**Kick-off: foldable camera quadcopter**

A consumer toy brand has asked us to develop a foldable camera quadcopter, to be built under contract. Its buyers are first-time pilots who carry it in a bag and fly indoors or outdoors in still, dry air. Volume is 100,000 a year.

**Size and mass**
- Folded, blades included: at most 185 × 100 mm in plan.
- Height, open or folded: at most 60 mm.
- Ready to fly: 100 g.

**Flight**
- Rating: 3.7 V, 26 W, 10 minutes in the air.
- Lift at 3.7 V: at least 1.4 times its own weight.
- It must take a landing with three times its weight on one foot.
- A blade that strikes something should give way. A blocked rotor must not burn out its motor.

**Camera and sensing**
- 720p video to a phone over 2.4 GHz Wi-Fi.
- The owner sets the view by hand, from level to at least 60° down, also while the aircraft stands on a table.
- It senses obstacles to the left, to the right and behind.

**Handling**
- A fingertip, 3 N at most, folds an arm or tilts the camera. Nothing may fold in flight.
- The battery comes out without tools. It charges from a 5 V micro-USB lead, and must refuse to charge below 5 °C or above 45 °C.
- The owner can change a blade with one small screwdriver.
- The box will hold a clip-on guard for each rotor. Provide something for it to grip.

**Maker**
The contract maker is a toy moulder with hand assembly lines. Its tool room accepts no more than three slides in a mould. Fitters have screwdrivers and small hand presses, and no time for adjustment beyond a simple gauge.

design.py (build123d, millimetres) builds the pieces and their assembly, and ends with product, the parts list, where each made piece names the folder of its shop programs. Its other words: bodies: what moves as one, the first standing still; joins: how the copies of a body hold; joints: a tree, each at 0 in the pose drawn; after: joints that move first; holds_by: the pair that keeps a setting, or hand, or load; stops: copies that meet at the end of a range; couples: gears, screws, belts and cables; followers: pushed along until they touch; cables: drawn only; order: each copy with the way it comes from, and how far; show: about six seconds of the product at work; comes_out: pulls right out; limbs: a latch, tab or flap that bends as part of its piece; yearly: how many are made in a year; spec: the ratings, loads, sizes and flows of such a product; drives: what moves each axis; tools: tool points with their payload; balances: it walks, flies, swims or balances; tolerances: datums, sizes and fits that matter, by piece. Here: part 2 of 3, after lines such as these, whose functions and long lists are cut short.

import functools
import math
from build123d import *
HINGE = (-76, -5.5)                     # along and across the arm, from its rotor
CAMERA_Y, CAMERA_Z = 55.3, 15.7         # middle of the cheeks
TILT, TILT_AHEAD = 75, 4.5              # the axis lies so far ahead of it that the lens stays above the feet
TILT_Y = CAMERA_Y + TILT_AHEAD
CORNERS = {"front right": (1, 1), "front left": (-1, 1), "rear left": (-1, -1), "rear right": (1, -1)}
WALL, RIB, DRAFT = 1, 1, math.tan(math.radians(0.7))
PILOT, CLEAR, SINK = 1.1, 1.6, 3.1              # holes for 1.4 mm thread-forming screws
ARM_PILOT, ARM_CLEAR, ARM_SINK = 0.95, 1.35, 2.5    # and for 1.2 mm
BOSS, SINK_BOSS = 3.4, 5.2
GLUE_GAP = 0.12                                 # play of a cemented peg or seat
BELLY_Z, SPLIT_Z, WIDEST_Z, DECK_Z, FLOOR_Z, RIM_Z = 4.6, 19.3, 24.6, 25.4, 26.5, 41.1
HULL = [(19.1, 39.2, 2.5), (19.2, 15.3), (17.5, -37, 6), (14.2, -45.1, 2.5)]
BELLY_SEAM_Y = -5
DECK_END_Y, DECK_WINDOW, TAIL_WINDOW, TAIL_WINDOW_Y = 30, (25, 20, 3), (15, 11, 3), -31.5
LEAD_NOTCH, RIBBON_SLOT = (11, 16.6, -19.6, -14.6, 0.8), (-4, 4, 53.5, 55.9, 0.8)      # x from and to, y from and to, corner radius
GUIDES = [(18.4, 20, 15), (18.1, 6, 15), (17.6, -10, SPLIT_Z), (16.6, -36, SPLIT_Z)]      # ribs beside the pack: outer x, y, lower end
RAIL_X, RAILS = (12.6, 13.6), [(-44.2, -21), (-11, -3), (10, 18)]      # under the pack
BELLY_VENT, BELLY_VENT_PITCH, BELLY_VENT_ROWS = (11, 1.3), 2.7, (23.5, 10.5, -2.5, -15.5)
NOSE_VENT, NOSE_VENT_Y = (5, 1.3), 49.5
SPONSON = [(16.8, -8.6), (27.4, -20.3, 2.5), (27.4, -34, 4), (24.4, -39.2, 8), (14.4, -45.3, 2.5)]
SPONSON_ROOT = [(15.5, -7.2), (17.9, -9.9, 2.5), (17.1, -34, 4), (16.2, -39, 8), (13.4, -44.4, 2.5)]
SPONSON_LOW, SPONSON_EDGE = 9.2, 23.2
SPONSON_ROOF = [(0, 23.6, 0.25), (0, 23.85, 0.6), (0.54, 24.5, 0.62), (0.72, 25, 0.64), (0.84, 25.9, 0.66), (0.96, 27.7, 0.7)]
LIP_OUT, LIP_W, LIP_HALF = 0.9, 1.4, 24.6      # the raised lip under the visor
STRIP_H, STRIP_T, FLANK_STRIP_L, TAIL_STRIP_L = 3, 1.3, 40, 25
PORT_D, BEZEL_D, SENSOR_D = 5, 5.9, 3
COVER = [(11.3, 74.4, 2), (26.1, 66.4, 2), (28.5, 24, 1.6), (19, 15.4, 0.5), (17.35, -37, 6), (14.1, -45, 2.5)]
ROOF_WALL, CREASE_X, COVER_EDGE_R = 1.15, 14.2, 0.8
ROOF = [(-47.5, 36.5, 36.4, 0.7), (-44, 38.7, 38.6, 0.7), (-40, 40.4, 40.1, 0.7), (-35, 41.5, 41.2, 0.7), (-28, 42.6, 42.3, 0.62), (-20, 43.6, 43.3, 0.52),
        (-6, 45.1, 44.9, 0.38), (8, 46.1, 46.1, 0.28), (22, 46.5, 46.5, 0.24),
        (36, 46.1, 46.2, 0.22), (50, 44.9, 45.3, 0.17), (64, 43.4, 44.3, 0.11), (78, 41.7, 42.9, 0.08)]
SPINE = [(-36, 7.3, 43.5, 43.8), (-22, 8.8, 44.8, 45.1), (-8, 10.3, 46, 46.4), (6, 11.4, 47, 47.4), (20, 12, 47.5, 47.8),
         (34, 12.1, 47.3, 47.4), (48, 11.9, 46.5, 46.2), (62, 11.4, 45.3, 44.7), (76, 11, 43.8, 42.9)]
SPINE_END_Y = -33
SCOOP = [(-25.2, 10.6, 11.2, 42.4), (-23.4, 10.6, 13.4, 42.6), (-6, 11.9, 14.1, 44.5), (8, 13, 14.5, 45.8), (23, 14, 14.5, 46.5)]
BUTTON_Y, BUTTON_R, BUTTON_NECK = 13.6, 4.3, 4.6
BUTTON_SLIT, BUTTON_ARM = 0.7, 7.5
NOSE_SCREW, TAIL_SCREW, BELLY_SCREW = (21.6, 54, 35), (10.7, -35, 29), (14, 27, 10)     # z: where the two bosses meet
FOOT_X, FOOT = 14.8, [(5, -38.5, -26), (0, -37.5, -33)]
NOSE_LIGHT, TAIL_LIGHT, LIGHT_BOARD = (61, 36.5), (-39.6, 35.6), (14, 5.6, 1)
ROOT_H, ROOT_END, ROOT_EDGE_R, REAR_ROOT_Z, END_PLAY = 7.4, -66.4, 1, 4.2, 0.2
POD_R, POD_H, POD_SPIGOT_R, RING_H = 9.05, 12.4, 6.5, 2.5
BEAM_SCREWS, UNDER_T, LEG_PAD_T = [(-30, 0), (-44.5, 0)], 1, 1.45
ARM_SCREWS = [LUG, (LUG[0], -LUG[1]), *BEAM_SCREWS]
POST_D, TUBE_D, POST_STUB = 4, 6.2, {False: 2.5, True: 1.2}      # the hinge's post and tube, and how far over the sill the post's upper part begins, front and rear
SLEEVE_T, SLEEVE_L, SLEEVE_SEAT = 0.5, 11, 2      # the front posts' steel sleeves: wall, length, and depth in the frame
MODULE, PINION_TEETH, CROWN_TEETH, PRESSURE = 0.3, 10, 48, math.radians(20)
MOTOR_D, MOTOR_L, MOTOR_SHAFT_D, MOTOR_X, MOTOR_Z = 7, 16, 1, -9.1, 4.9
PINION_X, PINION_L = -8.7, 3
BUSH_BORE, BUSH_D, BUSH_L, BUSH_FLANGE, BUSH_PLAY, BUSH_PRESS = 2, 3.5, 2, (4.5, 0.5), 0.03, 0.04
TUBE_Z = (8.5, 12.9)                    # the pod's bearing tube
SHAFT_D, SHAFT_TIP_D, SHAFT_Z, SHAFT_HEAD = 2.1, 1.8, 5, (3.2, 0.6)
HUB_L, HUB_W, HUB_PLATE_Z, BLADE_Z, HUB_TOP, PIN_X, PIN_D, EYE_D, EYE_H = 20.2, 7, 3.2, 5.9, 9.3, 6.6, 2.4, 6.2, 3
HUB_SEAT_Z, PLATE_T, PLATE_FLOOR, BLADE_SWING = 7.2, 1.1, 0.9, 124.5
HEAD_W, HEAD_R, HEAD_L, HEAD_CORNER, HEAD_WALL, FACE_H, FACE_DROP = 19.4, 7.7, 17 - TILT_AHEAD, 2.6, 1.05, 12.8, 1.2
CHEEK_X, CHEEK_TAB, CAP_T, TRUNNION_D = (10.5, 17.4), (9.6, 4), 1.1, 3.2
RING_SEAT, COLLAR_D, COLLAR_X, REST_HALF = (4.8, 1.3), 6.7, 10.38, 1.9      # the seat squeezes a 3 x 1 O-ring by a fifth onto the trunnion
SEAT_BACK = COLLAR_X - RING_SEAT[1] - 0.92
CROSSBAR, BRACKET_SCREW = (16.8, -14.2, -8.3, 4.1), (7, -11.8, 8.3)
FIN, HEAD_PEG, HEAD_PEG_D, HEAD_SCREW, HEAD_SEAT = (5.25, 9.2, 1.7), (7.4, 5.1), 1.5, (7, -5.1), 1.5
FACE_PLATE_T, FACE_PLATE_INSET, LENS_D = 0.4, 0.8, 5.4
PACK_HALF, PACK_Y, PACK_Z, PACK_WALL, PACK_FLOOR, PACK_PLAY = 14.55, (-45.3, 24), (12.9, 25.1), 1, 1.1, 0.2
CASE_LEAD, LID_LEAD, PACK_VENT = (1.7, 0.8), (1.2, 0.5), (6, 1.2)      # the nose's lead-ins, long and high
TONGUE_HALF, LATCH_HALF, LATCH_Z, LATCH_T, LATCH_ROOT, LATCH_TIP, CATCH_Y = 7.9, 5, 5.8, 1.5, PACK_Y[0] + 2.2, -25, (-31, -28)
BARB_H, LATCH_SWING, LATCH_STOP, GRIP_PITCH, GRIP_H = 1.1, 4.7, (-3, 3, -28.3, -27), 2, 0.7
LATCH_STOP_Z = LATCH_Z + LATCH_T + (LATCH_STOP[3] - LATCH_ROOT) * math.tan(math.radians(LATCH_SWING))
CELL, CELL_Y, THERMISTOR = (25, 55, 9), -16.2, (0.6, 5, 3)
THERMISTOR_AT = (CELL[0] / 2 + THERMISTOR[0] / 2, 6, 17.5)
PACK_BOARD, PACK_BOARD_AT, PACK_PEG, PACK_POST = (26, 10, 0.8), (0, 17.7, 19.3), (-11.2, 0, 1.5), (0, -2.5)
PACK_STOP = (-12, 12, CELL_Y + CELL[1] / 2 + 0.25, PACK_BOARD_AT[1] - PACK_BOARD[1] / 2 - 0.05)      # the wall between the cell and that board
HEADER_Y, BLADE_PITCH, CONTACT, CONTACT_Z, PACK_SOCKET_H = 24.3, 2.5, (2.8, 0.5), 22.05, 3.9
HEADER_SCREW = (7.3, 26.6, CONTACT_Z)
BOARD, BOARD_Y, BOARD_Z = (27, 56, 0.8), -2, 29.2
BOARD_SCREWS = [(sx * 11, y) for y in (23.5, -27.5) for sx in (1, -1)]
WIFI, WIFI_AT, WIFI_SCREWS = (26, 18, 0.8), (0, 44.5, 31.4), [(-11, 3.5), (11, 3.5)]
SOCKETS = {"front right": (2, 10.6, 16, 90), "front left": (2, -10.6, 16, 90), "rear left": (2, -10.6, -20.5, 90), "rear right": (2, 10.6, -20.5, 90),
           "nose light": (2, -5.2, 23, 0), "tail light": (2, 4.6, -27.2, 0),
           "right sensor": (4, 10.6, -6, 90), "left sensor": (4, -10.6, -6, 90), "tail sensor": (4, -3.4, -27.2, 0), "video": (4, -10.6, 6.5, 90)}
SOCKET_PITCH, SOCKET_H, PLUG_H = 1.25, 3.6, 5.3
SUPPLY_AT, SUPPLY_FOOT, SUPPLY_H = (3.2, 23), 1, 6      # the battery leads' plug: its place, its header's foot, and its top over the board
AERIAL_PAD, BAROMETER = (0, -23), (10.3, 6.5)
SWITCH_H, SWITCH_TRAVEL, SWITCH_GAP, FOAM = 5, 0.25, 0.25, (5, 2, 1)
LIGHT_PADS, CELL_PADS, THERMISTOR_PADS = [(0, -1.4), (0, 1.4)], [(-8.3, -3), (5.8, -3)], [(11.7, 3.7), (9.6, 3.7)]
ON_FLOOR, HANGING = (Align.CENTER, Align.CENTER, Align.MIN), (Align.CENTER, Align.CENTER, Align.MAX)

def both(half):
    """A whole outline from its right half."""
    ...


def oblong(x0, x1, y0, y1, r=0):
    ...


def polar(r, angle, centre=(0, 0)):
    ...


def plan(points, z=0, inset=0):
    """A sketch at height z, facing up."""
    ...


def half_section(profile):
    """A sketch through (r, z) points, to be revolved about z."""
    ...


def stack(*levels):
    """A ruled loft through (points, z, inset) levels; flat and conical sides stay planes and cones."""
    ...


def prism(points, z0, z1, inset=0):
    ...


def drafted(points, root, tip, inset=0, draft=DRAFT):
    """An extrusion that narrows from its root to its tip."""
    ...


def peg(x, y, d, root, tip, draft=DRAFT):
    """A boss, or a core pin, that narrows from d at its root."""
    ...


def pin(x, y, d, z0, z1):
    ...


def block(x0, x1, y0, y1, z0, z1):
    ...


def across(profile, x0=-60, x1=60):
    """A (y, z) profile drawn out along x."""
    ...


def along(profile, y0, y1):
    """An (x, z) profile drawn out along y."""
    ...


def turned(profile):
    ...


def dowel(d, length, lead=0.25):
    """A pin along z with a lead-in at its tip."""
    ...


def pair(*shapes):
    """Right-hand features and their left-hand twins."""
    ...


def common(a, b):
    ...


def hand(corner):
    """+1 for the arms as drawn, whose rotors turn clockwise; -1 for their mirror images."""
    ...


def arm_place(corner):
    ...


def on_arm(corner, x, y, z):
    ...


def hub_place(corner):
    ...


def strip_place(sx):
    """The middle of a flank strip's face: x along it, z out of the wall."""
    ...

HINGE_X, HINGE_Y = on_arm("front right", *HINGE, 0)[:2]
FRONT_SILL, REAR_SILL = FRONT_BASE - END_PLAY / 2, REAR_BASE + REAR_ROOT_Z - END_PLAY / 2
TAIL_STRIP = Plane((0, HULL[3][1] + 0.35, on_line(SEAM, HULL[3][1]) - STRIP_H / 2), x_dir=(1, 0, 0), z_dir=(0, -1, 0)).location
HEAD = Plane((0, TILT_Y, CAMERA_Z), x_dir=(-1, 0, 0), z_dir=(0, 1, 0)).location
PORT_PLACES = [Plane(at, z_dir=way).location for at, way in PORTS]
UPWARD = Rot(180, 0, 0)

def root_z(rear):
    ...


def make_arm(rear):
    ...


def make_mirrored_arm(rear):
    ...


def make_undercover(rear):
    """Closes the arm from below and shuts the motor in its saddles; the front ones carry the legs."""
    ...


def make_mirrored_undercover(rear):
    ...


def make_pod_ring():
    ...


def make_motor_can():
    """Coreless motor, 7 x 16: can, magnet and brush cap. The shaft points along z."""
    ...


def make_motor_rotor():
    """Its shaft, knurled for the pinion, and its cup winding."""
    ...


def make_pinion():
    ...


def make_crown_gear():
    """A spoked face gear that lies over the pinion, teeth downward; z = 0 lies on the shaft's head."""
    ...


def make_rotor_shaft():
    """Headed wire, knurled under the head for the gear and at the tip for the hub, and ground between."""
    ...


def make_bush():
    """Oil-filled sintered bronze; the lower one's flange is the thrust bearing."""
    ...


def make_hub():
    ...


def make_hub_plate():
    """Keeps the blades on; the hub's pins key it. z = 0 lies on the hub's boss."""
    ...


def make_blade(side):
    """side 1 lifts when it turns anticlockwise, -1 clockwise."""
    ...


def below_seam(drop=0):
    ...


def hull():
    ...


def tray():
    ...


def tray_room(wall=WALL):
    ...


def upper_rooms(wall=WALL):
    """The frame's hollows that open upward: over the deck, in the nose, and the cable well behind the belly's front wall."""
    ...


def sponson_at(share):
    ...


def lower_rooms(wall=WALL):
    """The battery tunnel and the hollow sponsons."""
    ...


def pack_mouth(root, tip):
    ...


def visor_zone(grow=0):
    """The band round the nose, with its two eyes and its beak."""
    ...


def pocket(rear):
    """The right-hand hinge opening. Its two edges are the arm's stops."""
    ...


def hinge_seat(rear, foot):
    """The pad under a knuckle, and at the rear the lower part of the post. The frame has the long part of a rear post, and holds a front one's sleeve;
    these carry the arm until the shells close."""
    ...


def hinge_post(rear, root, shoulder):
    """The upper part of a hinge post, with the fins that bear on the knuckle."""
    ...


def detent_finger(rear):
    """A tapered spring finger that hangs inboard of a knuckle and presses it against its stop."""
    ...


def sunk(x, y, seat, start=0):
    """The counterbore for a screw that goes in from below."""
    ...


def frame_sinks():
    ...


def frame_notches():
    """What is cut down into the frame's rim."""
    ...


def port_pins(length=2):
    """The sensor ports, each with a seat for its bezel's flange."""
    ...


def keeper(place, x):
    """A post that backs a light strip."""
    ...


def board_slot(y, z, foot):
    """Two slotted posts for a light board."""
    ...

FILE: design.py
@functools.cache
def make_frame():
    """The middle shell: flanks, deck, nose tray and the roofs of the rear hinges."""
    with BuildPart() as frame:
        add([hull(), tray()])
        add(common(tray().moved(Pos(0, LIP_OUT)), common(visor_zone(LIP_W), block(-LIP_HALF, LIP_HALF, 62.5, 90, 30, 40))))
        add(stack((both(SPONSON), SPLIT_Z - 1, -0.02), (both(SPONSON), SPONSON_EDGE, 0.08), *((sponson_at(share), *rest) for share, *rest in SPONSON_ROOF)))
        for room in upper_rooms() + lower_rooms():
            add(room, mode=Mode.SUBTRACT)
        add(below_seam(), mode=Mode.INTERSECT)
        add([stack((oblong(-40, 40, -60, BELLY_SEAM_Y + 0.25), 0), (oblong(-40, 40, -60, BELLY_SEAM_Y), SPLIT_Z)), pack_mouth(SPLIT_Z - 1, DECK_Z)],
            mode=Mode.SUBTRACT)
        add(frame_notches(), mode=Mode.SUBTRACT)
        # in the nose: hinge seats, screw bosses, the video module's bosses and the light board's posts
        module = [(WIFI_AT[0] + x, WIFI_AT[1] + y) for x, y in WIFI_SCREWS]
        inside = [*pair(*hinge_seat(False, 25), peg(*NOSE_SCREW[:2], SINK_BOSS + 0.2, 26, NOSE_SCREW[2])), *board_slot(*NOSE_LIGHT, 27),
                  *(peg(*at, BOSS + 0.1, 25, WIFI_AT[2]).cut(peg(*at, PILOT + 0.05, WIFI_AT[2] + 0.1, WIFI_AT[2] - 3.8)) for at in module)]
        add(common(inside[0].fuse(*inside[1:]), tray_room(0.6)))
        add(pair(pin(BRACKET_SCREW[0], CAMERA_Y + BRACKET_SCREW[1], 5.2, CAMERA_Z + BRACKET_SCREW[2], FLOOR_Z + 0.6)))
        # on the deck
        add([peg(x, y, BOSS, FLOOR_Z - 0.5, BOARD_Z) for x, y in BOARD_SCREWS])
        add(pair(drafted(oblong(DECK_WINDOW[0] / 2 + 0.1, 18.4, BUTTON_Y - 0.65, BUTTON_Y + 0.65), FLOOR_Z - 0.5, BOARD_Z)))      # prop the board beside the switch
        add([*pair(peg(*TAIL_SCREW[:2], SINK_BOSS, FLOOR_Z - 0.5, TAIL_SCREW[2])), *board_slot(*TAIL_LIGHT, FLOOR_Z - 0.5)])
        add([p for place, x in ((strip_place(1), 10), (strip_place(1), -15)) for p in pair(*keeper(place, x))] + pair(*keeper(TAIL_STRIP, 10.5)))
        # under the deck: rear hinge posts and detent fingers, battery guides and bosses
        add(pair(detent_finger(True)))
        add(pair(common(hinge_post(True, FLOOR_Z, SPLIT_Z - END_PLAY / 2), lower_rooms(0.6)[1].fuse(block(0, 40, -40, 0, 0, SPLIT_Z + 1)))))
        add(pair(*(drafted(oblong(PACK_HALF + PACK_PLAY - 0.1, x, y - 0.65, y + 0.65), DECK_Z + 0.3, z) for x, y, z in GUIDES)))
        add(pair(peg(*BELLY_SCREW[:2], BOSS + 0.3, DECK_Z + 0.3, BELLY_SCREW[2]),
                 drafted(oblong(BELLY_SCREW[0], 18.4, BELLY_SCREW[1] - 0.65, BELLY_SCREW[1] + 0.65), DECK_Z + 0.3, 14)))
        add(pair(peg(*HEADER_SCREW[:2], BOSS, DECK_Z + 0.3, HEADER_SCREW[2])))
        # holes for screws, sensors and the camera's ribbon, and notches that pass the rear motors' plugs
        add([*frame_sinks(), *pair(pin(HINGE_X, HINGE_Y, POST_D - BUSH_PRESS, FRONT_SILL - SLEEVE_SEAT, FRONT_SILL + 1))], mode=Mode.SUBTRACT)
        add(pair(*(pin(x, y, CLEAR, 23, RIM_Z) for x, y in ((HINGE_X, HINGE_Y), NOSE_SCREW[:2], TAIL_SCREW[:2], (BRACKET_SCREW[0], CAMERA_Y + BRACKET_SCREW[1])))),
            mode=Mode.SUBTRACT)
        add([pin(x, y, PILOT, DECK_Z - 0.1, BOARD_Z + 1) for x, y in BOARD_SCREWS], mode=Mode.SUBTRACT)
        add(pair(peg(*BELLY_SCREW[:2], PILOT + 0.05, BELLY_SCREW[2] - 0.1, BELLY_SCREW[2] + 5), pin(*HEADER_SCREW[:2], PILOT, 20, FLOOR_Z + 1)),
            mode=Mode.SUBTRACT)
        add([*port_pins(), *pair(prism(oblong(*LEAD_NOTCH), DECK_Z - 0.1, FLOOR_Z + 1)), prism(oblong(*RIBBON_SLOT), 24, 30)], mode=Mode.SUBTRACT)
        # the deck is open under the flight board, but for a shelf that carries the barometer's foam
        with BuildSketch(Plane.XY.offset(FLOOR_Z)):
            with Locations((0, BOARD_Y)), GridLocations(0, DECK_WINDOW[1] + 3, 1, 2):
                RectangleRounded(*DECK_WINDOW)
            with Locations((0, TAIL_WINDOW_Y)):
                RectangleRounded(*TAIL_WINDOW)
            with Locations(BAROMETER):
                RectangleRounded(FOAM[0] + 2, FOAM[0] + 1, 1, mode=Mode.SUBTRACT)
        extrude(amount=FLOOR_Z - DECK_Z + 0.1, both=True, mode=Mode.SUBTRACT)
        # vents under the video module
        with BuildSketch(Plane((0, NOSE_VENT_Y, FLOOR_Z))):
            with GridLocations(BELLY_VENT_PITCH, 0, 6, 1):
                SlotOverall(*NOSE_VENT, rotation=90)
        extrude(amount=2, both=True, mode=Mode.SUBTRACT)
    return frame.part


def belly_rooms(wall=WALL):
    slack = WALL - wall
    tub = drafted(both([(19.15, 20), *HULL[1:]]), SPLIT_Z + 1, BELLY_Z + wall, 1.1 - slack)
    return [tub, stack((both(SPONSON_ROOT), BELLY_Z + 1.4 - slack, 1.3 - slack), (both(SPONSON), SPONSON_LOW + 0.7, 1.2 - slack),
                       (both(SPONSON), SPLIT_Z + 1, 1.05 - slack))]


def belly_notches():
    """What is cut down into the belly's rim: hinge pockets, and the mouth for the pack and its latch."""
    half = TONGUE_HALF + PACK_PLAY + 0.12
    return [*pair(pocket(True)), pack_mouth(SPLIT_Z + 1, PACK_Z[0] - PACK_PLAY), drafted(oblong(-half, half, -50, CATCH_Y[0] + 0.1), PACK_Z[0], BELLY_Z - 1)]


def latch_slot():
    return drafted(oblong(-LATCH_HALF - 0.5, LATCH_HALF + 0.5, CATCH_Y[1] - 0.02, LATCH_TIP + 0.7), BELLY_Z - 1, LATCH_Z)


def belly_sinks():
    """Counterbores, and the holes through which a driver reaches the cover's tail screws."""
    return pair(sunk(HINGE_X, -HINGE_Y, REAR_SILL - 1), sunk(*BELLY_SCREW[:2], BELLY_SCREW[2] - 2), pin(*TAIL_SCREW[:2], SINK + 0.2, 0, LATCH_Z))


@functools.cache
def make_belly():
    """The lower shell: floors of the rear hinges, battery rails, feet and the vented plate between the flanks."""
    with BuildPart() as belly:
        add([hull(), stack((both(SPONSON_ROOT), BELLY_Z + 0.6, 0.25), (both(SPONSON), SPONSON_LOW, 0.13), (both(SPONSON), SPLIT_Z + 1, -0.01))])
        add(stack((oblong(-40, 40, -60, BELLY_SEAM_Y), 0), (oblong(-40, 40, -60, BELLY_SEAM_Y - 0.25), SPLIT_Z)), mode=Mode.INTERSECT)
        for room in belly_rooms():
            add(room, mode=Mode.SUBTRACT)
        extrude(plan(both([(17.6, 31.8, 1.2), (17.85, 15.3), (17.15, BELLY_SEAM_Y - 1)]), BELLY_Z), amount=WALL)
        add(pair(stack(*((oblong(FOOT_X - t, FOOT_X + t, y0, y1, 0.5), z) for (z, y0, y1), t in zip(FOOT, (1.2, 1))))))
        # rails under the pack, and bosses
        add(pair(*(drafted(oblong(*RAIL_X, *ends), BELLY_Z + 0.5, PACK_Z[0] - PACK_PLAY / 2) for ends in RAILS)))
        add(belly_notches(), mode=Mode.SUBTRACT)
        seats = pair(*hinge_seat(True, BELLY_Z + 0.5))
        rooms = belly_rooms(0.6)
        add(common(seats[0].fuse(*seats[1:]), rooms[0].fuse(rooms[1])))
        add(pair(peg(*BELLY_SCREW[:2], SINK_BOSS + 0.1, BELLY_Z + 0.5, BELLY_SCREW[2])))
        add([*belly_sinks(), *pair(pin(HINGE_X, -HINGE_Y, CLEAR, 0, 14), pin(*BELLY_SCREW[:2], CLEAR, 0, 14))], mode=Mode.SUBTRACT)
        # the latch's slot, and vents under the pack
        add(latch_slot(), mode=Mode.SUBTRACT)
        with BuildSketch(Plane.XY.offset(BELLY_Z - 1)):
            with Locations([(0, y) for y in BELLY_VENT_ROWS]), GridLocations(BELLY_VENT_PITCH, 0, 7, 1):
                SlotOverall(*BELLY_VENT, rotation=90)
        extrude(amount=WALL + 2, mode=Mode.SUBTRACT)
    return belly.part


def blended(corners):
    """A closed wire through (x, y, z, before, after) corners, each eased by a parabola that takes those shares of its two sides."""
    spots = [Vector(c[:3]) for c in corners]
    turns = [[spot + (spots[k - 1] - spot) * c[3], spot, spot + (spots[(k + 1) % len(spots)] - spot) * c[4]] if c[3:] else [spot]
             for k, (spot, c) in enumerate(zip(spots, corners))]
    edges = []
    for turn, following in zip(turns, turns[1:] + turns[:1]):
        edges += [Edge.make_bezier(*turn)] if len(turn) > 1 else []
        edges += [Edge.make_line(turn[-1], following[0])] if turn[-1] != following[0] else []
    return Wire(edges)


def symmetric(y, middle, half):
    """A section of the cover, from its right half; one curve arches between the halves through the height of the middle."""
    (_, edge, share, _), *_ = half
    arch = (0, y, edge + 2 * (middle - edge) / (1 + share), 1 - share, 1 - share)
    return blended([arch, *((x, y, *rest) for x, *rest in half), *((-x, y, z, *shares[::-1]) for x, z, *shares in half[::-1])])


def roof(drop=0):
    """All that lies under the cover's top, lowered by so much."""
    def section(y, middle, crease, fall):
        half = [(CREASE_X, crease - drop, 0.06, 0.06), (31, crease - drop * math.hypot(1, fall) - fall * (31 - CREASE_X)), (31, 18)]
        return symmetric(y, middle - drop, half)
    return Solid.make_loft([section(*row) for row in ROOF])


def spine(drop=0):
    def section(y, w, edge, middle):
        w, edge, middle = w - 0.4 * drop, edge - drop, middle - drop
        return symmetric(y, middle, [(w, edge, 0.07, 0.2), (w + 3.3, edge - 3), (w + 3.3, 39 - 2 * drop)])
    ridge = Solid.make_loft([section(*row) for row in SPINE])
    end = both([(30, 90), (30, -20), (10.6, SPINE_END_Y + 4, 4), (9.6, SPINE_END_Y, 2.6)])
    return common(ridge, stack((end, 39.5 - drop, -1.6 + 0.4 * drop), (end, 41.5 - drop, 0.4 * drop), (end, 44.6 - drop, 2.5 + 0.4 * drop),
                               (end, 50, 2.6 + 0.4 * drop)))


@functools.cache
def cover_body(wall=0):
    sides = stack((both(COVER), 27, -0.41 + wall * WALL / ROOF_WALL), (both(COVER), 50, 0.45 + wall * WALL / ROOF_WALL))
    body, ridge = common(roof(wall), sides).solid(), common(spine(wall), sides).solid()
    if wall == 0:
        rim = lambda solid, z: [e for e in solid.edges() if e.bounding_box().min.Z > z and sides.shell().distance_to(e @ 0.5) < 0.01]
        body, ridge = body.fillet(COVER_EDGE_R, rim(body, 30)), ridge.fillet(COVER_EDGE_R / 2, rim(ridge, 40))
    return body.fuse(ridge)


@functools.cache
def make_top_cover():
    with BuildPart() as cover:
        add(cover_body())
        add([cover_body(ROOF_WALL), below_seam()], mode=Mode.SUBTRACT)
        add(pair(Solid.make_loft([Wire.make_polygon([(a - 0.2, y, z + 2), (a, y, z), (b - 0.2, y, z), (b + 0.6, y, z + 2)]) for y, a, b, z in SCOOP],
                                 ruled=True)), mode=Mode.SUBTRACT)
        # front hinge posts and detent fingers, screw bosses and the button's stem
        bosses = [peg(x, y, BOSS + 0.3, 47, z).cut(peg(x, y, PILOT + 0.05, z - 0.1, z + 5)) for x, y, z in (NOSE_SCREW, TAIL_SCREW)]
        inside = [*pair(hinge_post(False, 47, RIM_Z - END_PLAY / 2), detent_finger(False), *bosses),
                  peg(0, BUTTON_Y, 2.4, 48, BOARD_Z + BOARD[2] + SWITCH_H + SWITCH_GAP)]
        add([common(part, cover_body(0.7)) for part in inside])
        # the power button is a tab of the roof
        with BuildSketch(Plane((0, BUTTON_Y, 44))):
            for grow, mode in ((BUTTON_SLIT, Mode.ADD), (0, Mode.SUBTRACT)):
                Circle(BUTTON_R + grow, mode=mode)
                Rectangle(BUTTON_NECK + 2 * grow, BUTTON_ARM, align=(Align.CENTER, Align.MAX), mode=mode)
        extrude(amount=6, mode=Mode.SUBTRACT)
        with BuildSketch(Plane((0, BUTTON_Y, 47.38))):
            Circle(3)
            Circle(2.4, mode=Mode.SUBTRACT)
            with Locations((0, 2)):
                Rectangle(2.2, 3, mode=Mode.SUBTRACT)
                SlotOverall(3.4, 0.6, rotation=90)
        extrude(amount=2, mode=Mode.SUBTRACT)
    return cover.part


def make_hinge_sleeve():
    """Stainless tube on which a front knuckle turns; z = 0 lies on the floor of the frame's seat."""
    r, bore = POST_D / 2, POST_D / 2 - SLEEVE_T
    with BuildPart() as sleeve:
        revolve(half_section([(bore, 0), (r - 0.15, 0), (r, 0.15), (r, SLEEVE_L - 0.15), (r - 0.15, SLEEVE_L), (bore, SLEEVE_L)]), Axis.Z)
    return sleeve.part


def make_visor():
    with BuildPart() as visor:
        add(tray())
        add(tray_room(), mode=Mode.SUBTRACT)
        add(visor_zone(), mode=Mode.INTERSECT)
        add(below_seam(0.03), mode=Mode.INTERSECT)
    return visor.part


def make_strip(length):
    """A light strip; its flange lies behind the wall. z points out."""
    with BuildPart() as strip:
        with BuildSketch(Plane.XY.offset(-STRIP_T)):
            Rectangle(length, STRIP_H - 0.06)
        extrude(amount=STRIP_T)
        with BuildSketch(Plane.XY.offset(-STRIP_T)):
            with Locations((0, -0.45)):
                Rectangle(length - 1, STRIP_H + 0.8)
        extrude(amount=-1)
    return strip.part


def make_bezel():
    r, bore = PORT_D / 2, (SENSOR_D + GLUE_GAP) / 2
    with BuildPart() as bezel:
        revolve(half_section([(bore, -2.8), (r - 0.25, -2.8), (r, -2.4), (r, 0), (BEZEL_D / 2, 0), (BEZEL_D / 2, 0.6), (BEZEL_D / 2 - 0.3, 0.9),
                              (bore + 0.4, 0.9), (bore, 0.1)]), Axis.Z)
    return bezel.part


def make_sensor():
    """Infrared emitter and demodulating receiver under one lens."""
    r = SENSOR_D / 2
    with BuildPart() as sensor:
        revolve(half_section([(0, -3.8), (r + 0.4, -3.8), (r + 0.4, -2.8), (r, -2.8), (r, 0.2), (0, 0.2)]), Axis.Z)
        fillet(sensor.edges().sort_by(Axis.Z)[-1], 0.8)
    return sensor.part


# ================================================================ camera; the head's z points forward, its y up
def head_body(wall=0):
    at_axis = oblong(-HEAD_W / 2, HEAD_W / 2, -HEAD_R, HEAD_R, HEAD_CORNER)
    return stack((at_axis, -0.01 * wall, wall), (face_outline(), HEAD_L, wall)).cut(block(-20, 20, -20, 20, HEAD_L - 1.4 * wall / HEAD_WALL, 30))


def face_outline():
    return oblong(0.25 - HEAD_W / 2, HEAD_W / 2 - 0.25, -FACE_H / 2 - FACE_DROP + 0.1, FACE_H / 2 - FACE_DROP, HEAD_CORNER)


def head_back(wall=0):
    x, r, c = HEAD_W / 2 - wall, HEAD_R - wall, HEAD_CORNER - wall
    half = lambda s: [Edge.make_line((s * x, 0), (s * (x - 0.2), r - c)),
                      Edge.make_three_point_arc((s * (x - 0.2), r - c), (s * (x - 0.2 - 0.3 * c), r - 0.29 * c), (s * (x - 0.2 - c), r))]
    profile = Wire([Edge.make_line((-x, 0), (x, 0)), *half(1), Edge.make_line((x - 0.2 - c, r), (c + 0.2 - x, r)), *half(-1)])
    return Solid.revolve(Face(profile), 360, Axis.X).cut(block(-20, 20, -20, 20, 0.01 * wall, 20))


def on_tilt_axis(d, x0, x1):
    return Solid.make_cylinder(d / 2, x1 - x0, Plane((x0, 0, 0), x_dir=(0, 1, 1), z_dir=(1, 0, 0)))


def trunnion_hole():
    """With a seat at each end for a friction ring."""
    return on_tilt_axis(TRUNNION_D + 0.1, -20, 20).fuse(*pair(on_tilt_axis(RING_SEAT[0], COLLAR_X - RING_SEAT[1], 20)))


def collars(end):
    """A shell's half of the collars round those seats."""
    return common(on_tilt_axis(COLLAR_D, -COLLAR_X, COLLAR_X), block(-20, 20, -20, 20, 0, end))


def seat_backs(end):
    """The walls are thicker behind those seats."""
    return pair(drafted(oblong(SEAT_BACK, HEAD_W, -HEAD_R / 2, HEAD_R / 2), math.copysign(0.1, -end), end, draft=-DRAFT))


def make_camera_front():
    with BuildPart() as shell:
        add([head_body(), collars(HEAD_L)])
        add([head_body(HEAD_WALL).cut(*seat_backs(HEAD_L)), trunnion_hole()], mode=Mode.SUBTRACT)
        extrude(plan(face_outline(), HEAD_L - FACE_PLATE_T, FACE_PLATE_INSET - 0.1), amount=1, mode=Mode.SUBTRACT)
        # peg sockets, screw bosses and the module's pocket
        add(pair(*(common(peg(*at, 3.7, HEAD_L, 0), head_body(0.5)) for at in (HEAD_PEG, HEAD_SCREW))))
        add(pair(pin(*HEAD_PEG, HEAD_PEG_D + 0.1, -1, 3), peg(*HEAD_SCREW, ARM_PILOT + 0.05, -0.1, 5.5)), mode=Mode.SUBTRACT)
        add([drafted(oblong(s * 4, s * 5.15, -1.2, 1.2), HEAD_L - 1, HEAD_L - 7) for s in (1, -1)])
        with Locations((0, 0, HEAD_L)):
            Hole(LENS_D / 2 + 0.1, 2)
    return shell.part


def head_sinks():
    return pair(peg(*HEAD_SCREW, ARM_SINK + 0.2, -HEAD_R - 1, -HEAD_SEAT))


def make_camera_back():
    with BuildPart() as shell:
        add([head_back(), collars(-HEAD_R)])
        add([head_back(HEAD_WALL).cut(*seat_backs(-HEAD_R)), trunnion_hole()], mode=Mode.SUBTRACT)
        # locating pegs, screw seats, the fins and lugs that end the tilt, and the ribbon's slot
        add(pair(*(common(peg(*at, d, -8, 0), head_back(0.5)) for at, d in ((HEAD_PEG, 3.5), (HEAD_SCREW, 4.8)))))
        add(pair(dowel(HEAD_PEG_D, 2.4).moved(Pos(*HEAD_PEG))))
        add([*head_sinks(), *pair(pin(*HEAD_SCREW, ARM_CLEAR, -HEAD_SEAT - 1, 1))], mode=Mode.SUBTRACT)
        add(pair(drafted(oblong(FIN[0] - 1.6, FIN[0] + 1.6, CROSSBAR[3] - 0.05, CROSSBAR[3] + FIN[2] + 0.05), -4.4, -FIN[1])))
        lug = [(-HEAD_R + 0.6, 0), *(polar(r, 270 - TILT) for r in (HEAD_R - 0.4, FIN[1] + 0.1)), (-FIN[1], 0)]
        add(pair(across(lug, FIN[0] - 1.6, FIN[0] + 1.6)))
        add(block(-3.3, 3.3, 3.2, 4.6, -9, -3), mode=Mode.SUBTRACT)
    return shell.part


def make_face_plate():
    with BuildPart() as plate:
        extrude(plan(face_outline(), 0, FACE_PLATE_INSET), amount=FACE_PLATE_T)
    return plate.part


def make_camera_module():
    """Sensor, lens holder and lens; z = 0 lies against the inside of the head's face."""
    with BuildPart() as module:
        Box(8, 8, 4.5, align=HANGING)
        revolve(half_section([(0, 0), (LENS_D / 2, 0), (LENS_D / 2, 0.9), (2, 0.9), (1.3, 0.4), (0.9, 0.4), (0.5, 0.6), (0, 0.65)]), Axis.Z)
    return module.part


def cheek(z0, z1, inset=0, draft=0):
    """A cheek's outline, a disc with a tab to the rear (x), drawn along z."""
    tab = oblong(0, CHEEK_TAB[0], -CHEEK_TAB[1], CHEEK_TAB[1])
    return peg(0, 0, 2 * (HEAD_R - inset), z0, z1, draft).fuse(drafted(tab, z0, z1, inset, draft))


def cheek_place(sx):
    return Plane((0, 0, 0), x_dir=(0, -1, 0), z_dir=(sx, 0, 0)).location


def cheek_room(reach):
    """The hollow of a cheek, round the boss that takes the cap's pin."""
    inner, outer = CHEEK_X
    hollow = cheek(outer + 0.01, inner + 1.1, 1, DRAFT).cut(peg(-TILT_AHEAD, 0, TRUNNION_D + 2.2, inner, inner + 3))
    return hollow.fuse(pin(-TILT_AHEAD, 0, TRUNNION_D + 0.1, inner - 0.3, inner + 3.5), cheek(outer, outer + reach, -0.3))


def crossbar_room():
    half, back, front, h = CROSSBAR
    return drafted(oblong(1.1 - half, half - 1.1, back + 1.1, -CHEEK_TAB[0] - 0.3), -h - 1, h - 1.1)


def make_camera_bracket():
    """About the middle of the cheeks."""
    half, back, front, h = CROSSBAR
    with BuildPart() as bracket:
        for s in (1, -1):
            add(cheek(CHEEK_X[0] - 1, CHEEK_X[1] + 0.5).moved(cheek_place(s)))
        gap = oblong(-CHEEK_X[0], CHEEK_X[0], -20, 20)
        add(stack((gap, -9, -0.11), (gap, 0, 0), (gap, 9, -0.11)), mode=Mode.SUBTRACT)
        bar = oblong(-half, half, back, front, 0.5)
        add(stack((bar, -h, 0.06), (bar, 0, 0), (bar, h, 0.06)))
        add(crossbar_room(), mode=Mode.SUBTRACT)
        # ribs that the head's fins and lugs meet, and rests that line its collars up with the trunnions' holes
        add(pair(drafted(oblong(FIN[0] - 0.6, FIN[0] + 0.6, front - 0.5, front + TILT_AHEAD), 0, h)))
        rest = block(HEAD_W / 2 + 0.15, CHEEK_X[0] + 0.5, TILT_AHEAD - REST_HALF, TILT_AHEAD + REST_HALF, -COLLAR_D / 2 - 0.95, 0)
        add(pair(rest.cut(on_tilt_axis(COLLAR_D + 0.15, 0, CHEEK_X[0] - 0.02).moved(Pos(0, TILT_AHEAD)))))
        add([cheek_room(2).moved(cheek_place(s)) for s in (1, -1)], mode=Mode.SUBTRACT)
        x, y, top = BRACKET_SCREW
        add(pair(peg(x, y, BOSS + 0.1, h - 0.5, top).cut(peg(x, y, PILOT + 0.05, top + 0.1, h))))
    return bracket.part


def make_cheek_cap():
    """Closes a cheek, and is cemented at its rim only; its pin is the head's trunnion."""
    r, tip, grip = TRUNNION_D / 2, SEAT_BACK - 0.8 - CHEEK_X[1], CHEEK_X[0] + 3 - CHEEK_X[1]
    with BuildPart() as cap:
        add(cheek(0, CAP_T))
        fillet(cap.faces().sort_by(Axis.Z)[-1].edges(), 0.5)
        with Locations((-TILT_AHEAD, 0)):
            add(turned([(0, 0), (r + 0.08, 0), (r + 0.03, grip + 0.2), (r - 0.03, tip + 0.9), (r - 0.5, tip), (0, tip)]))
        add(block(CHEEK_TAB[0] - 2.1, CHEEK_TAB[0] - 1.1, 1.1 - CHEEK_TAB[1], CHEEK_TAB[1] - 1.1, 0, -1.5))      # clocks the cap
    return cap.part


def make_friction_ring():
    """O-ring 3 x 1."""
    with BuildPart() as ring:
        Torus(2, 0.5)
    return ring.part


# ================================================================ battery pack
def pack_plan():
    return oblong(-PACK_HALF, PACK_HALF, *PACK_Y, 1.4)


def under_nose(lift=0):
    """All that lies under the lead-in at the case's nose."""
    (y, z), (length, rise) = (PACK_Y[1], PACK_Z[0] + lift), CASE_LEAD
    return across([(y - 3 * length, z - 2 * rise), (y + length, z + 2 * rise), (y + length, z - 2 * rise)])


def pack_room():
    return drafted(pack_plan(), PACK_Z[1] + 1, PACK_Z[0] + PACK_FLOOR, PACK_WALL - 0.04).cut(under_nose(PACK_FLOOR))


def latch_gaps():
    """The gap between the latch and the closed floor, round the tooth that stops the latch. It widens toward each side."""
    gap = drafted(oblong(LATCH_ROOT - 0.2, LATCH_TIP + 0.3, LATCH_Z + LATCH_T, PACK_Z[0]), 0, 30, draft=-DRAFT).moved(Plane.YZ.location)
    return pair(gap.cut(block(*LATCH_STOP, LATCH_STOP_Z, PACK_Z[1])))


def pack_notches():
    """Openings for the contacts and for the USB micro-B charging socket, and the lid's seat."""
    top, board_top = PACK_Z[1] - PACK_WALL, PACK_BOARD_AT[2] + PACK_BOARD[2]
    return [block(-3.7, 3.7, PACK_Y[1] - 2, PACK_Y[1] + 1, board_top - 0.1, 30),
            block(12, 16, PACK_BOARD_AT[1] - 4.2, PACK_BOARD_AT[1] + 4.2, board_top - 0.3, 30), block(-20, 20, PACK_Y[0] + 1.5, 30, top, 30)]

def make_battery_case():
    rear, (low, high) = PACK_Y[0], PACK_Z
    with BuildPart() as case:
        add(drafted(pack_plan(), high, low))
        add(drafted(oblong(-TONGUE_HALF, TONGUE_HALF, rear + (high - low) * DRAFT, LATCH_ROOT - 0.05), low, BELLY_Z + 0.1))
        # the latch: spring arm, barb, and three ridges by which a thumb presses it and draws the pack
        top = LATCH_Z + LATCH_T + 0.1
        barb = [(LATCH_TIP, top), (LATCH_TIP, LATCH_Z + 0.4), (CATCH_Y[1] + 0.7, LATCH_Z - BARB_H), (CATCH_Y[1] + 0.1, LATCH_Z - BARB_H),
                (CATCH_Y[1] + 0.1, LATCH_Z)]
        grip = [(CATCH_Y[0] - k * GRIP_PITCH - back, LATCH_Z - down) for k in range(3) for back, down in ((0.6, 0), (0.7, GRIP_H), (1.3, GRIP_H), (2, 0))]
        add([across([(rear + 1, top), *barb, *grip, (rear + 1, LATCH_Z)], -LATCH_HALF, LATCH_HALF), block(*LATCH_STOP, LATCH_STOP_Z, low + 0.5)])
        add([*latch_gaps(), under_nose(), pack_room(), *pack_notches()], mode=Mode.SUBTRACT)
        # posts for the protection board, a wall behind its edge that takes the push of the blades off the cell, and vents under its charger
        _, y, z = PACK_BOARD_AT
        add([peg(px, y + py, 2.8, low + 0.5, z) for px, py in (PACK_PEG[:2], PACK_POST)] + [pin(PACK_PEG[0], y, PACK_PEG[2] - 0.1, z, z + 1.5)])
        add(drafted(oblong(*PACK_STOP), low + 0.5, z + PACK_BOARD[2]))
        with BuildSketch(Plane((0, y, low))):
            with Locations((7, 0)), GridLocations(BELLY_VENT_PITCH, 0, 4, 1):
                SlotOverall(*PACK_VENT, rotation=90)
        extrude(amount=PACK_FLOOR + 0.1, mode=Mode.SUBTRACT)
    return case.part


def make_battery_lid():
    """Welded on, along a rib that locates it in the case."""
    rear, front = PACK_Y
    with BuildPart() as lid:
        extrude(plan(both([(PACK_HALF, front, 1.4), (PACK_HALF, rear + 1.55)])), amount=PACK_WALL)
        add(across([(front - 2 * LID_LEAD[0], PACK_WALL + LID_LEAD[1]), (front + LID_LEAD[0], PACK_WALL - 2 * LID_LEAD[1]), (front + LID_LEAD[0], 5)]),
            mode=Mode.SUBTRACT)
        add(pair(block(PACK_HALF - PACK_WALL - 0.95, PACK_HALF - PACK_WALL - 0.05, rear + 3, 11, 0, -0.8)))
    return lid.part


def make_cell():
    with BuildPart() as cell:
        Box(*CELL, align=ON_FLOOR)
        fillet(cell.edges().filter_by(Axis.Y), 1.5)
    return cell.part


def make_thermistor():
    """A film thermistor, taped to the cell's flank."""
    with BuildPart() as thermistor:
        Box(*THERMISTOR)
    return thermistor.part


def make_pack_board():
    with BuildPart() as board:
        with BuildSketch():
            RectangleRounded(*PACK_BOARD[:2], 1)
            with Locations(PACK_PEG[:2]):
                Circle(PACK_PEG[2] / 2, mode=Mode.SUBTRACT)
        extrude(amount=PACK_BOARD[2])
    return board.part


def make_pack_socket():
    """Two spring contacts in a nylon body; its mouth is at y = 0."""
    with BuildPart() as socket:
        Box(7, 5, PACK_SOCKET_H, align=(Align.CENTER, Align.MAX, Align.MIN))
        with Locations((0, 0, PACK_SOCKET_H / 2)), GridLocations(BLADE_PITCH, 0, 2, 1):
            Box(CONTACT[1] + 0.04, 4.2, CONTACT[0] + 0.2, align=(Align.CENTER, Align.MAX, Align.CENTER), mode=Mode.SUBTRACT)
    return socket.part


def make_header():
    """The two blades, 2.8 mm flat tabs, that the pack slides onto, in a body with screw ears; z = 0 is the blades' height."""
    x, y = HEADER_SCREW[0], HEADER_SCREW[1] - HEADER_Y
    with BuildPart() as header:
        Box(9, 2 * y, 5, align=(Align.CENTER, Align.MIN, Align.CENTER))
        extrude(plan(oblong(-x - 2, x + 2, y - 2, y + 2, 1.5)), amount=-1)
        with GridLocations(BLADE_PITCH, 0, 2, 1):
            Box(CONTACT[1], 4.2, CONTACT[0], align=(Align.CENTER, Align.MAX, Align.CENTER))
        with Locations((x, y), (-x, y)):
            Hole(CLEAR / 2)
    return header.part


# ================================================================ boards and their fittings
def make_flight_board():
    with BuildPart() as board:
        with BuildSketch():
            with Locations((0, BOARD_Y)):
                RectangleRounded(*BOARD[:2], 1.5)
            with Locations(BOARD_SCREWS):
                Circle(CLEAR / 2, mode=Mode.SUBTRACT)
        extrude(amount=BOARD[2])
    return board.part


def make_supply_header():
    """Two upright tabs on the flight board, for the battery leads' plug."""
    with BuildPart() as header:
        Box(7, PACK_SOCKET_H, SUPPLY_FOOT, align=ON_FLOOR)
        with GridLocations(BLADE_PITCH, 0, 2, 1):
            Box(CONTACT[1], CONTACT[0], SUPPLY_FOOT + 4, align=ON_FLOOR)
    return header.part


def make_light_board():
    with BuildPart() as board:
        with BuildSketch():
            Rectangle(*LIGHT_BOARD[:2])
        extrude(amount=LIGHT_BOARD[2])
    return board.part


def make_video_module():
    """Wi-Fi video board with its shield can, ribbon socket and lead socket."""
    w, l, t = WIFI
    with BuildPart() as module:
        with BuildSketch():
            RectangleRounded(w, l, 1)
            with Locations(WIFI_SCREWS):
                Circle(CLEAR / 2, mode=Mode.SUBTRACT)
        extrude(amount=t)
        add([block(-4, 6, -7.5, 4.5, t, t + 2), block(-4, 4, l / 2 - 3.3, l / 2, t, t + 1.2), block(-10.5, -5, -l / 2, 3.8 - l / 2, t, t + 2.4)])
    return module.part


def plug_plan(ways):
    """A DF13 plug's outline, with its key."""
    w = (ways - 1) * SOCKET_PITCH / 2 + 0.9
    return [(-w, -1.1), (w, -1.1), (w, 0.9), (0.4, 0.9), (0.4, 1.3), (-0.4, 1.3), (-0.4, 0.9), (-w, 0.9)]


def make_socket(ways):
    with BuildPart() as socket:
        Box((ways - 1) * SOCKET_PITCH + 2.9, 3.4, SOCKET_H, align=ON_FLOOR)
        extrude(plan(plug_plan(ways), 1, 0.015), amount=SOCKET_H, mode=Mode.SUBTRACT)
    return socket.part


def make_plug(ways):
    with BuildPart() as plug:
        extrude(plan(plug_plan(ways), 1), amount=PLUG_H - 1)
        with Locations((0, 0, PLUG_H)):
            Box((ways - 1) * SOCKET_PITCH + 2.9, 2.8, 0.7, align=HANGING)
    return plug.part


def make_switch():
    with BuildPart() as switch:
        Box(4.5, 4.5, 3, align=ON_FLOOR)
        add([pin(0, 0, 2.54, 2, 4), pin(0, 0, 3.34, 1.7 - SWITCH_TRAVEL, 2.3)], mode=Mode.SUBTRACT)
    return switch.part


def make_switch_plunger():
    with BuildPart() as plunger:
        add([pin(0, 0, 2.5, 2, SWITCH_H), pin(0, 0, 3.3, 1.7, 2.3)])
    return plunger.part


def make_foam():
    """Stuck to the deck; its bare open-cell face keeps draughts and light off the barometer, which hangs under the flight board."""
    side, thickness, corner = FOAM
    with BuildPart() as foam:
        with BuildSketch():
            RectangleRounded(side, side, corner)
        extrude(amount=thickness)
    return foam.part


def make_screw(d, length):
    """Pan-head thread-forming screw with a cross recess."""
    r, head_r, head_h = d / 2, 0.95 * d, 0.83 * d
    with BuildPart() as screw:
        revolve(half_section([(0, -length), (0.1 * d, -length), (r, 0.8 * d - length), (r, 0), (head_r, 0), (head_r, 0.55 * head_h), (0.68 * head_r, head_h),
                              (0, head_h)]), Axis.Z)
        with PolarLocations(0, 2, angular_range=180):
            add(along([(-0.5 * d, head_h), (0.5 * d, head_h), (0.15 * d, 0.4 * head_h), (-0.15 * d, 0.4 * head_h)], -0.11 * d, 0.11 * d), mode=Mode.SUBTRACT)
    return screw.part


# ================================================================ placing
def motor_place(corner):
    return arm_place(corner) * Plane((MOTOR_X, 0, MOTOR_Z), x_dir=(0, 0, -1), z_dir=(1, 0, 0)).location


def blade_places(side):
    return [hub_place(c) * Rot(0, 0, turn) * Pos(PIN_X, 0, BLADE_Z) for c in CORNERS if hand(c) == side for turn in (0, 180)]


def socket_place(name):
    _, x, y, turn = SOCKETS[name]
    return Pos(x, y, BOARD_Z + BOARD[2]) * Rot(0, 0, turn)


def with_ways(ways):
    return [name for name, socket in SOCKETS.items() if socket[0] == ways]


def from_below(x, y, z):
    return [Pos(s * x, y, z) * UPWARD for s in (1, -1)]


LIGHT_PLACES = [Plane((0, y - s * LIGHT_BOARD[2] / 2, z), x_dir=(-s, 0, 0), z_dir=(0, s, 0)).location for (y, z), s in ((NOSE_LIGHT, 1), (TAIL_LIGHT, -1))]
CHEEK_PLACES = [Pos(0, CAMERA_Y, CAMERA_Z) * cheek_place(s) for s in (1, -1)]
SWITCH_AT = (0, BUTTON_Y, BOARD_Z + BOARD[2])
PACK_TOP = PACK_BOARD_AT[2] + PACK_BOARD[2]

if __name__ == "__main__":
    can, rotor, pinion, gear, shaft, bush = make_motor_can(), make_motor_rotor(), make_pinion(), make_crown_gear(), make_rotor_shaft(), make_bush()
    ring, hub, plate, blade_cw, blade_ccw = make_pod_ring(), make_hub(), make_hub_plate(), make_blade(-1), make_blade(1)
    strip, bezel, sensor, cap, friction, light = make_strip(FLANK_STRIP_L), make_bezel(), make_sensor(), make_cheek_cap(), make_friction_ring(), make_light_board()
    sockets, plugs = {n: make_socket(n) for n in (2, 4)}, {n: make_plug(n) for n in (2, 4)}
    long_screw, shell_screw, short_screw, arm_screw = make_screw(1.4, 10), make_screw(1.4, 6), make_screw(1.4, 4), make_screw(1.2, 6)
    sleeve = make_hinge_sleeve()
    assembly = Compound(children=[
        Pos(0, 0, 0) * make_frame(),  # Frame-1
        Pos(0, 0, 0) * make_belly(),  # Belly-1
        Pos(0, 0, 0) * make_top_cover(),  # Top cover-1
        Pos(0, 0, 0) * make_visor(),  # Visor-1
        *[Pos(s * HINGE_X, HINGE_Y, FRONT_SILL - SLEEVE_SEAT) * sleeve for s in (1, -1)],  # Hinge sleeve
        *[strip_place(s) * strip for s in (1, -1)],  # Flank strip
        TAIL_STRIP * make_strip(TAIL_STRIP_L),  # Tail strip-1
        *[place * bezel for place in PORT_PLACES],  # Sensor bezel
        *[place * sensor for place in PORT_PLACES],  # Obstacle sensor
        arm_place("front right") * make_arm(False),  # Front right arm-1
        arm_place("front left") * make_mirrored_arm(False),  # Front left arm-1
        arm_place("rear left") * make_arm(True),  # Rear left arm-1
        arm_place("rear right") * make_mirrored_arm(True),  # Rear right arm-1
        arm_place("front right") * make_undercover(False),  # Front right undercover-1
        arm_place("front left") * make_mirrored_undercover(False),  # Front left undercover-1
        arm_place("rear left") * make_undercover(True),  # Rear left undercover-1
        arm_place("rear right") * make_mirrored_undercover(True),  # Rear right undercover-1
        *[arm_place(c) * Pos(0, 0, POD_H) * ring for c in CORNERS],  # Pod ring
        *[motor_place(c) * can for c in CORNERS if hand(c) > 0],  # Motor
        *[motor_place(c) * rotor for c in CORNERS if hand(c) > 0],  # Motor rotor
        *[motor_place(c) * can for c in CORNERS if hand(c) < 0],  # Anticlockwise motor
        *[motor_place(c) * rotor for c in CORNERS if hand(c) < 0],  # Anticlockwise motor rotor
        *[motor_place(c) * Pos(0, 0, PINION_X - MOTOR_X) * pinion for c in CORNERS],  # Pinion
        *[arm_place(c) * Pos(0, 0, SHAFT_Z) * gear for c in CORNERS],  # Crown gear
        *[arm_place(c) * Pos(0, 0, SHAFT_Z) * shaft for c in CORNERS],  # Rotor shaft
        *[arm_place(c) * end * bush for c in CORNERS for end in (Pos(0, 0, TUBE_Z[0]) * UPWARD, Pos(0, 0, TUBE_Z[1]))],  # Bush
        *[hub_place(c) * hub for c in CORNERS],  # Hub
        *[hub_place(c) * Pos(0, 0, HUB_SEAT_Z) * plate for c in CORNERS],  # Hub plate
        *[place * blade_cw for place in blade_places(1)],  # Clockwise blade
        *[place * blade_ccw for place in blade_places(-1)],  # Anticlockwise blade
        Pos(0, CAMERA_Y, CAMERA_Z) * make_camera_bracket(),  # Camera bracket-1
        *[place * Pos(0, 0, CHEEK_X[1]) * cap for place in CHEEK_PLACES],  # Cheek cap
        *[place * Pos(-TILT_AHEAD, 0, COLLAR_X - RING_SEAT[1] / 2) * friction for place in CHEEK_PLACES],  # Friction ring
        HEAD * make_camera_front(),  # Camera front shell-1
        HEAD * make_camera_back(),  # Camera back shell-1
        HEAD * Pos(0, 0, HEAD_L - FACE_PLATE_T) * make_face_plate(),  # Face plate-1
        HEAD * Pos(0, 0, HEAD_L - 1.4) * make_camera_module(),  # Camera module-1
        Pos(0, 0, 0) * make_battery_case(),  # Battery case-1
        Pos(0, 0, PACK_Z[1] - PACK_WALL) * make_battery_lid(),  # Battery lid-1
        Pos(0, CELL_Y, PACK_Z[0] + PACK_FLOOR) * make_cell(),  # Cell-1
        Pos(THERMISTOR_AT) * make_thermistor(),  # Cell thermistor-1
        Pos(PACK_BOARD_AT) * make_pack_board(),  # Protection board-1
        Pos(0, PACK_Y[1], PACK_TOP) * make_pack_socket(),  # Pack socket-1
        Pos(0, HEADER_Y, CONTACT_Z) * make_header(),  # Battery header-1
        Pos(0, 0, BOARD_Z) * make_flight_board(),  # Flight board-1
        *[place * light for place in LIGHT_PLACES],  # Light board
        Pos(WIFI_AT) * make_video_module(),  # Video module-1
        Pos(SWITCH_AT) * make_switch(),  # Power switch-1
        Pos(SWITCH_AT) * make_switch_plunger(),  # Switch plunger-1
        Pos(*BAROMETER, FLOOR_Z) * make_foam(),  # Barometer foam-1
        Pos(*SUPPLY_AT, BOARD_Z + BOARD[2]) * make_supply_header(),  # Supply header-1
        Pos(SUPPLY_AT[0], SUPPLY_AT[1] - PACK_SOCKET_H / 2, BOARD_Z + BOARD[2] + SUPPLY_FOOT) * Rot(-90, 0, 0) * make_pack_socket(),  # Supply plug-1
        *[socket_place(name) * sockets[2] for name in with_ways(2)],  # Two-way socket
        *[socket_place(name) * sockets[4] for name in with_ways(4)],  # Four-way socket
        *[socket_place(name) * plugs[2] for name in with_ways(2)],  # Two-way plug
        *[socket_place(name) * plugs[4] for name in with_ways(4)],  # Four-way plug
        *[place * long_screw for place in from_below(HINGE_X, HINGE_Y, FRONT_SILL - SLEEVE_SEAT - 1)],  # Hinge screw
        *[place * shell_screw for x, y, z in (NOSE_SCREW, TAIL_SCREW) for place in from_below(x, y, z - 2)],  # Cover screw
        *[place * shell_screw for x, y, z in ((HINGE_X, -HINGE_Y, REAR_SILL + 1), BELLY_SCREW) for place in from_below(x, y, z - 2)],  # Belly screw
        *[Pos(s * BRACKET_SCREW[0], CAMERA_Y + BRACKET_SCREW[1], FLOOR_Z + 0.6) * shell_screw for s in (1, -1)],  # Bracket screw
        *[Pos(x, y, BOARD_Z + BOARD[2]) * short_screw for x, y in BOARD_SCREWS],  # Board screw
        *[Pos(WIFI_AT) * Pos(x, y, WIFI[2]) * short_screw for x, y in WIFI_SCREWS],  # Module screw
        *[place * short_screw for place in from_below(*HEADER_SCREW[:2], HEADER_SCREW[2] - 1)],  # Header screw
        *[hub_place(c) * Pos(0, 0, HUB_SEAT_Z + PLATE_FLOOR) * short_screw for c in CORNERS],  # Hub screw
        *[arm_place(c) * Pos(x, y, 1.2) * UPWARD * arm_screw for c in CORNERS for x, y in ARM_SCREWS],  # Arm screw
        *[HEAD * place * arm_screw for place in from_below(*HEAD_SCREW, -HEAD_SEAT)],  # Camera screw
    ])


# ================================================================ the product
GREY, BLACK, SMOKE = "#c6cacd plastic", "#1e1f21 plastic", "#2b2b2e plastic"
UP, DOWN, FORE, AFT = [0, 0, 1], [0, 0, -1], [0, 1, 0], [0, -1, 0]
RATIO, FOUR_WAYS = CROWN_TEETH / PINION_TEETH, (-1.5, -0.5, 0.5, 1.5)
MOTOR = "coreless DC motor 716, {}, 3.7 V 2 A, 50000 rpm, knurled 1 mm shaft"
# by hand: the piece, its sense seen from the shaft's end, and its plus and minus leads
MOTORS = {1: ("Motor", "clockwise", ("red", "blue")), -1: ("Anticlockwise motor", "anticlockwise", ("white", "black"))}


def made(material, finish, *names):
    return {name: {"folder": name.lower().replace(" ", "_"), "material": material, "finish": finish} for name in names}


def bought(what, finish, material, grams):
    return {"bought": what, "finish": finish, "material": material, "grams": grams}


def press_seat(z, d, band):
    return {"features": [{"at": [0, 0, z], "d": d, "size": [-band, band]}]}


def copies(name, *numbers):
    return [f"{name}-{n}" for n in numbers]


def put(names, way, travel=12):
    return {"put": [names] if isinstance(names, str) else names, "from": list(way), "travel": travel}


def arm_way(corner, x, y, z=0):
    return [a - b for a, b in zip(on_arm(corner, x, y, z), on_arm(corner, 0, 0, 0))]


def plug_top(name, offset=0):
    return ["frame", list((socket_place(name) * Pos(offset * SOCKET_PITCH, 0, PLUG_H)).position), DOWN]


def lead(d, colour, *through):
    return {"d": d, "finish": f"{colour} plastic", "through": [p if isinstance(p[0], str) else ["frame", *map(list, p)] for p in through]}


def motor_leads(corner):
    """From the motor along the arm, round the hinge tube and out under the knuckle, to the flight board, plus on pin 1."""
    sx, sy = CORNERS[corner]
    body, low, sill, leads = f"{corner} arm", root_z(sy < 0), FRONT_SILL if sy > 0 else REAR_SILL, []
    for s, colour in zip((-0.5, 0.5), MOTORS[hand(corner)][2]):
        z, d = 5 + 0.7 * s, 0.7 * s
        path = [((MOTOR_X - MOTOR_L, 2.4 * s, MOTOR_Z), (-1, 0, 0)), ((BEAM_SCREWS[0][0], 5 * s, z), (-1, 0, 0)),
                ((BEAM_SCREWS[1][0], -3.2, z), (-1, 0, 0)),
                ((-64, -2.6, low + z - 0.4), (-1, -0.1, 0)),
                ((*polar(3.75, -50, HINGE), low + z - 0.6), (*polar(1, -143), 0)), ((*polar(3.75, -110 - 8 * s, HINGE), low + z - 1.8), (*polar(1, 160), -0.7)),
                ((*polar(3.75, -146 - 12 * s, HINGE), low), (*polar(0.3, 125), -1))]
        under = ((sx * 17.4, sy * (24.6 + d), sill - 2.7), (-sx, -sy * 0.2, 0))
        if sy > 0:
            rise = [((sx * 14.3, 22 + d, 34), (-sx * 0.2, -0.4, 1)), ((sx * 12, 18.2 + 2 * d, 38.6), (-sx * 0.6, -0.8, 0))]
        else:
            rise = [((sx * 15.6, -20.6 + d, 11), (0, 0.8, 1)), ((sx * 15.5, -17.2 + d, 19), UP), ((sx * 15.3, -17.2 + d, 30), UP),
                    ((sx * 14.5, -19 + d, 35.6), (-sx * 0.3, -0.4, 1)), ((sx * 12.55, -20.5 + 1.4 * d, 37.8), (-sx, 0, 0))]
        leads.append(lead(0.55, colour, *([body, list(on_arm(corner, *p)), arm_way(corner, *way)] for p, way in path), under, *rise, plug_top(corner, s)))
    return leads


def body_leads():
    """Supply, thermistor, sensor, light and video leads, the camera's ribbon and the two aerials."""
    top, cell_end, leads = BOARD_Z + BOARD[2], CELL_Y + CELL[1] / 2, []
    for s, colour, tab in zip((-1, 1), ("red", "black"), CELL_PADS):
        x = s * BLADE_PITCH / 2
        pad = (SUPPLY_AT[0] + x, SUPPLY_AT[1])
        leads.append(lead(1.2, colour, ((x, HEADER_Y + 4.6, CONTACT_Z), FORE), ((x, 33.6, 27), UP), ((x + 0.3, 33.6, 37), UP),
                          (((x + pad[0]) / 2, 28.3, 42.2), (pad[0] - x, -14, 0)), ((*pad, top + SUPPLY_H), DOWN)))
        leads.append(lead(0.3, "grey", ["battery", [tab[0], cell_end, PACK_TOP + 0.3], FORE],
                          ["battery", [tab[0], PACK_BOARD_AT[1] + tab[1], PACK_TOP + 0.15], FORE]))
    x, y, z = THERMISTOR_AT
    for s, (px, py) in zip((1, -1), THERMISTOR_PADS):
        path = [((x, y + THERMISTOR[1] / 2, z + 0.6 * s), FORE), ((x, 14, z + 0.6 * s), FORE), ((px, PACK_BOARD_AT[1] + py, PACK_BOARD_AT[2]), (0, 1, 1))]
        leads.append(lead(0.3, "white", *(["battery", list(at), list(way)] for at, way in path)))
    for k, colour in zip(FOUR_WAYS, ("red", "black", "yellow", "blue")):
        for name, s in (("right sensor", 1), ("left sensor", -1)):
            leads.append(lead(0.5, colour, ((s * 14.7, 0.7 * k, 32), (-s, 0, 0)), ((s * 11.6, 0.9 * k - 0.3, 35), (-0.2 * s, -0.2, 1)),
                              ((s * 10.9, 1.1 * k - 3.1, 38), (-0.1 * s, -1, 0)), plug_top(name, k)))
        leads.append(lead(0.5, colour, ((0.7 * k, -41.1, 29.8), FORE), ((0.9 * k - 0.8, -34.4, 33.6), (-0.2, 0.3, 1)),
                          ((1.1 * k - 2.4, -30.4, 38.2), (-0.3, 1, 0)), plug_top("tail sensor", k)))
    for s, colour, (_, lift) in zip((-1, 1), ("red", "black"), LIGHT_PADS):
        (y, z), back = NOSE_LIGHT, LIGHT_BOARD[2] / 2
        leads.append(lead(0.5, colour, ((0, y - back, z + lift), AFT), ((0.6 * s - 4.4, 40, 38), (-0.1, -1, 0)), ((0.6 * s - 5.2, 26.4, 38.6), AFT),
                          plug_top("nose light", s / 2)))
        y, z = TAIL_LIGHT
        leads.append(lead(0.5, colour, ((0, y + back, z + lift), FORE), ((0.6 * s + 3.6, -30.6, 38.2), (0.5, 1, 0)), plug_top("tail light", s / 2)))
    rear, front, level = WIFI_AT[1] - WIFI[1] / 2, WIFI_AT[1] + WIFI[1] / 2, WIFI_AT[2] + WIFI[2]
    for k, colour in zip(FOUR_WAYS, ("red", "black", "green", "white")):
        x = -7.75 - 0.6 * k
        leads.append(lead(0.5, colour, ((x - 0.6 * k, rear, level + 1.2), AFT), ((x, 31, 37), (0, -0.6, 1)), ((x, 25, 40.6), AFT),
                          ((x - 0.6, 13 + 0.6 * k, 40.8), (-0.2, -1, 0)), plug_top("video", k)))
    ribbon = [["camera", [0, TILT_Y + y, CAMERA_Z + z], AFT] for y, z in ((HEAD_L - 5.9, 0), (-3, 3.9), (-6.8, 3.9))]
    slot = sum(RIBBON_SLOT[2:4]) / 2
    leads.append(lead(0.2, "orange", *ribbon, ((0, slot - 4.6, 22), UP), ((0, slot - 2.2, 23.9), FORE), ((0, slot, 27), UP), ((0, slot + 1, 31), UP),
                      ((0, front, level + 0.6), AFT)))
    x, y = AERIAL_PAD
    leads.append(lead(0.6, "white", ((x, y, top), UP), ((x, y + 6, 39), FORE), ((x, y + 24, 40), FORE)))
    leads.append(lead(0.6, "white", ((9, rear + 2, level), UP), ((9, rear + 8, 41), FORE), ((9, rear + 26, 41.5), FORE)))
    return leads
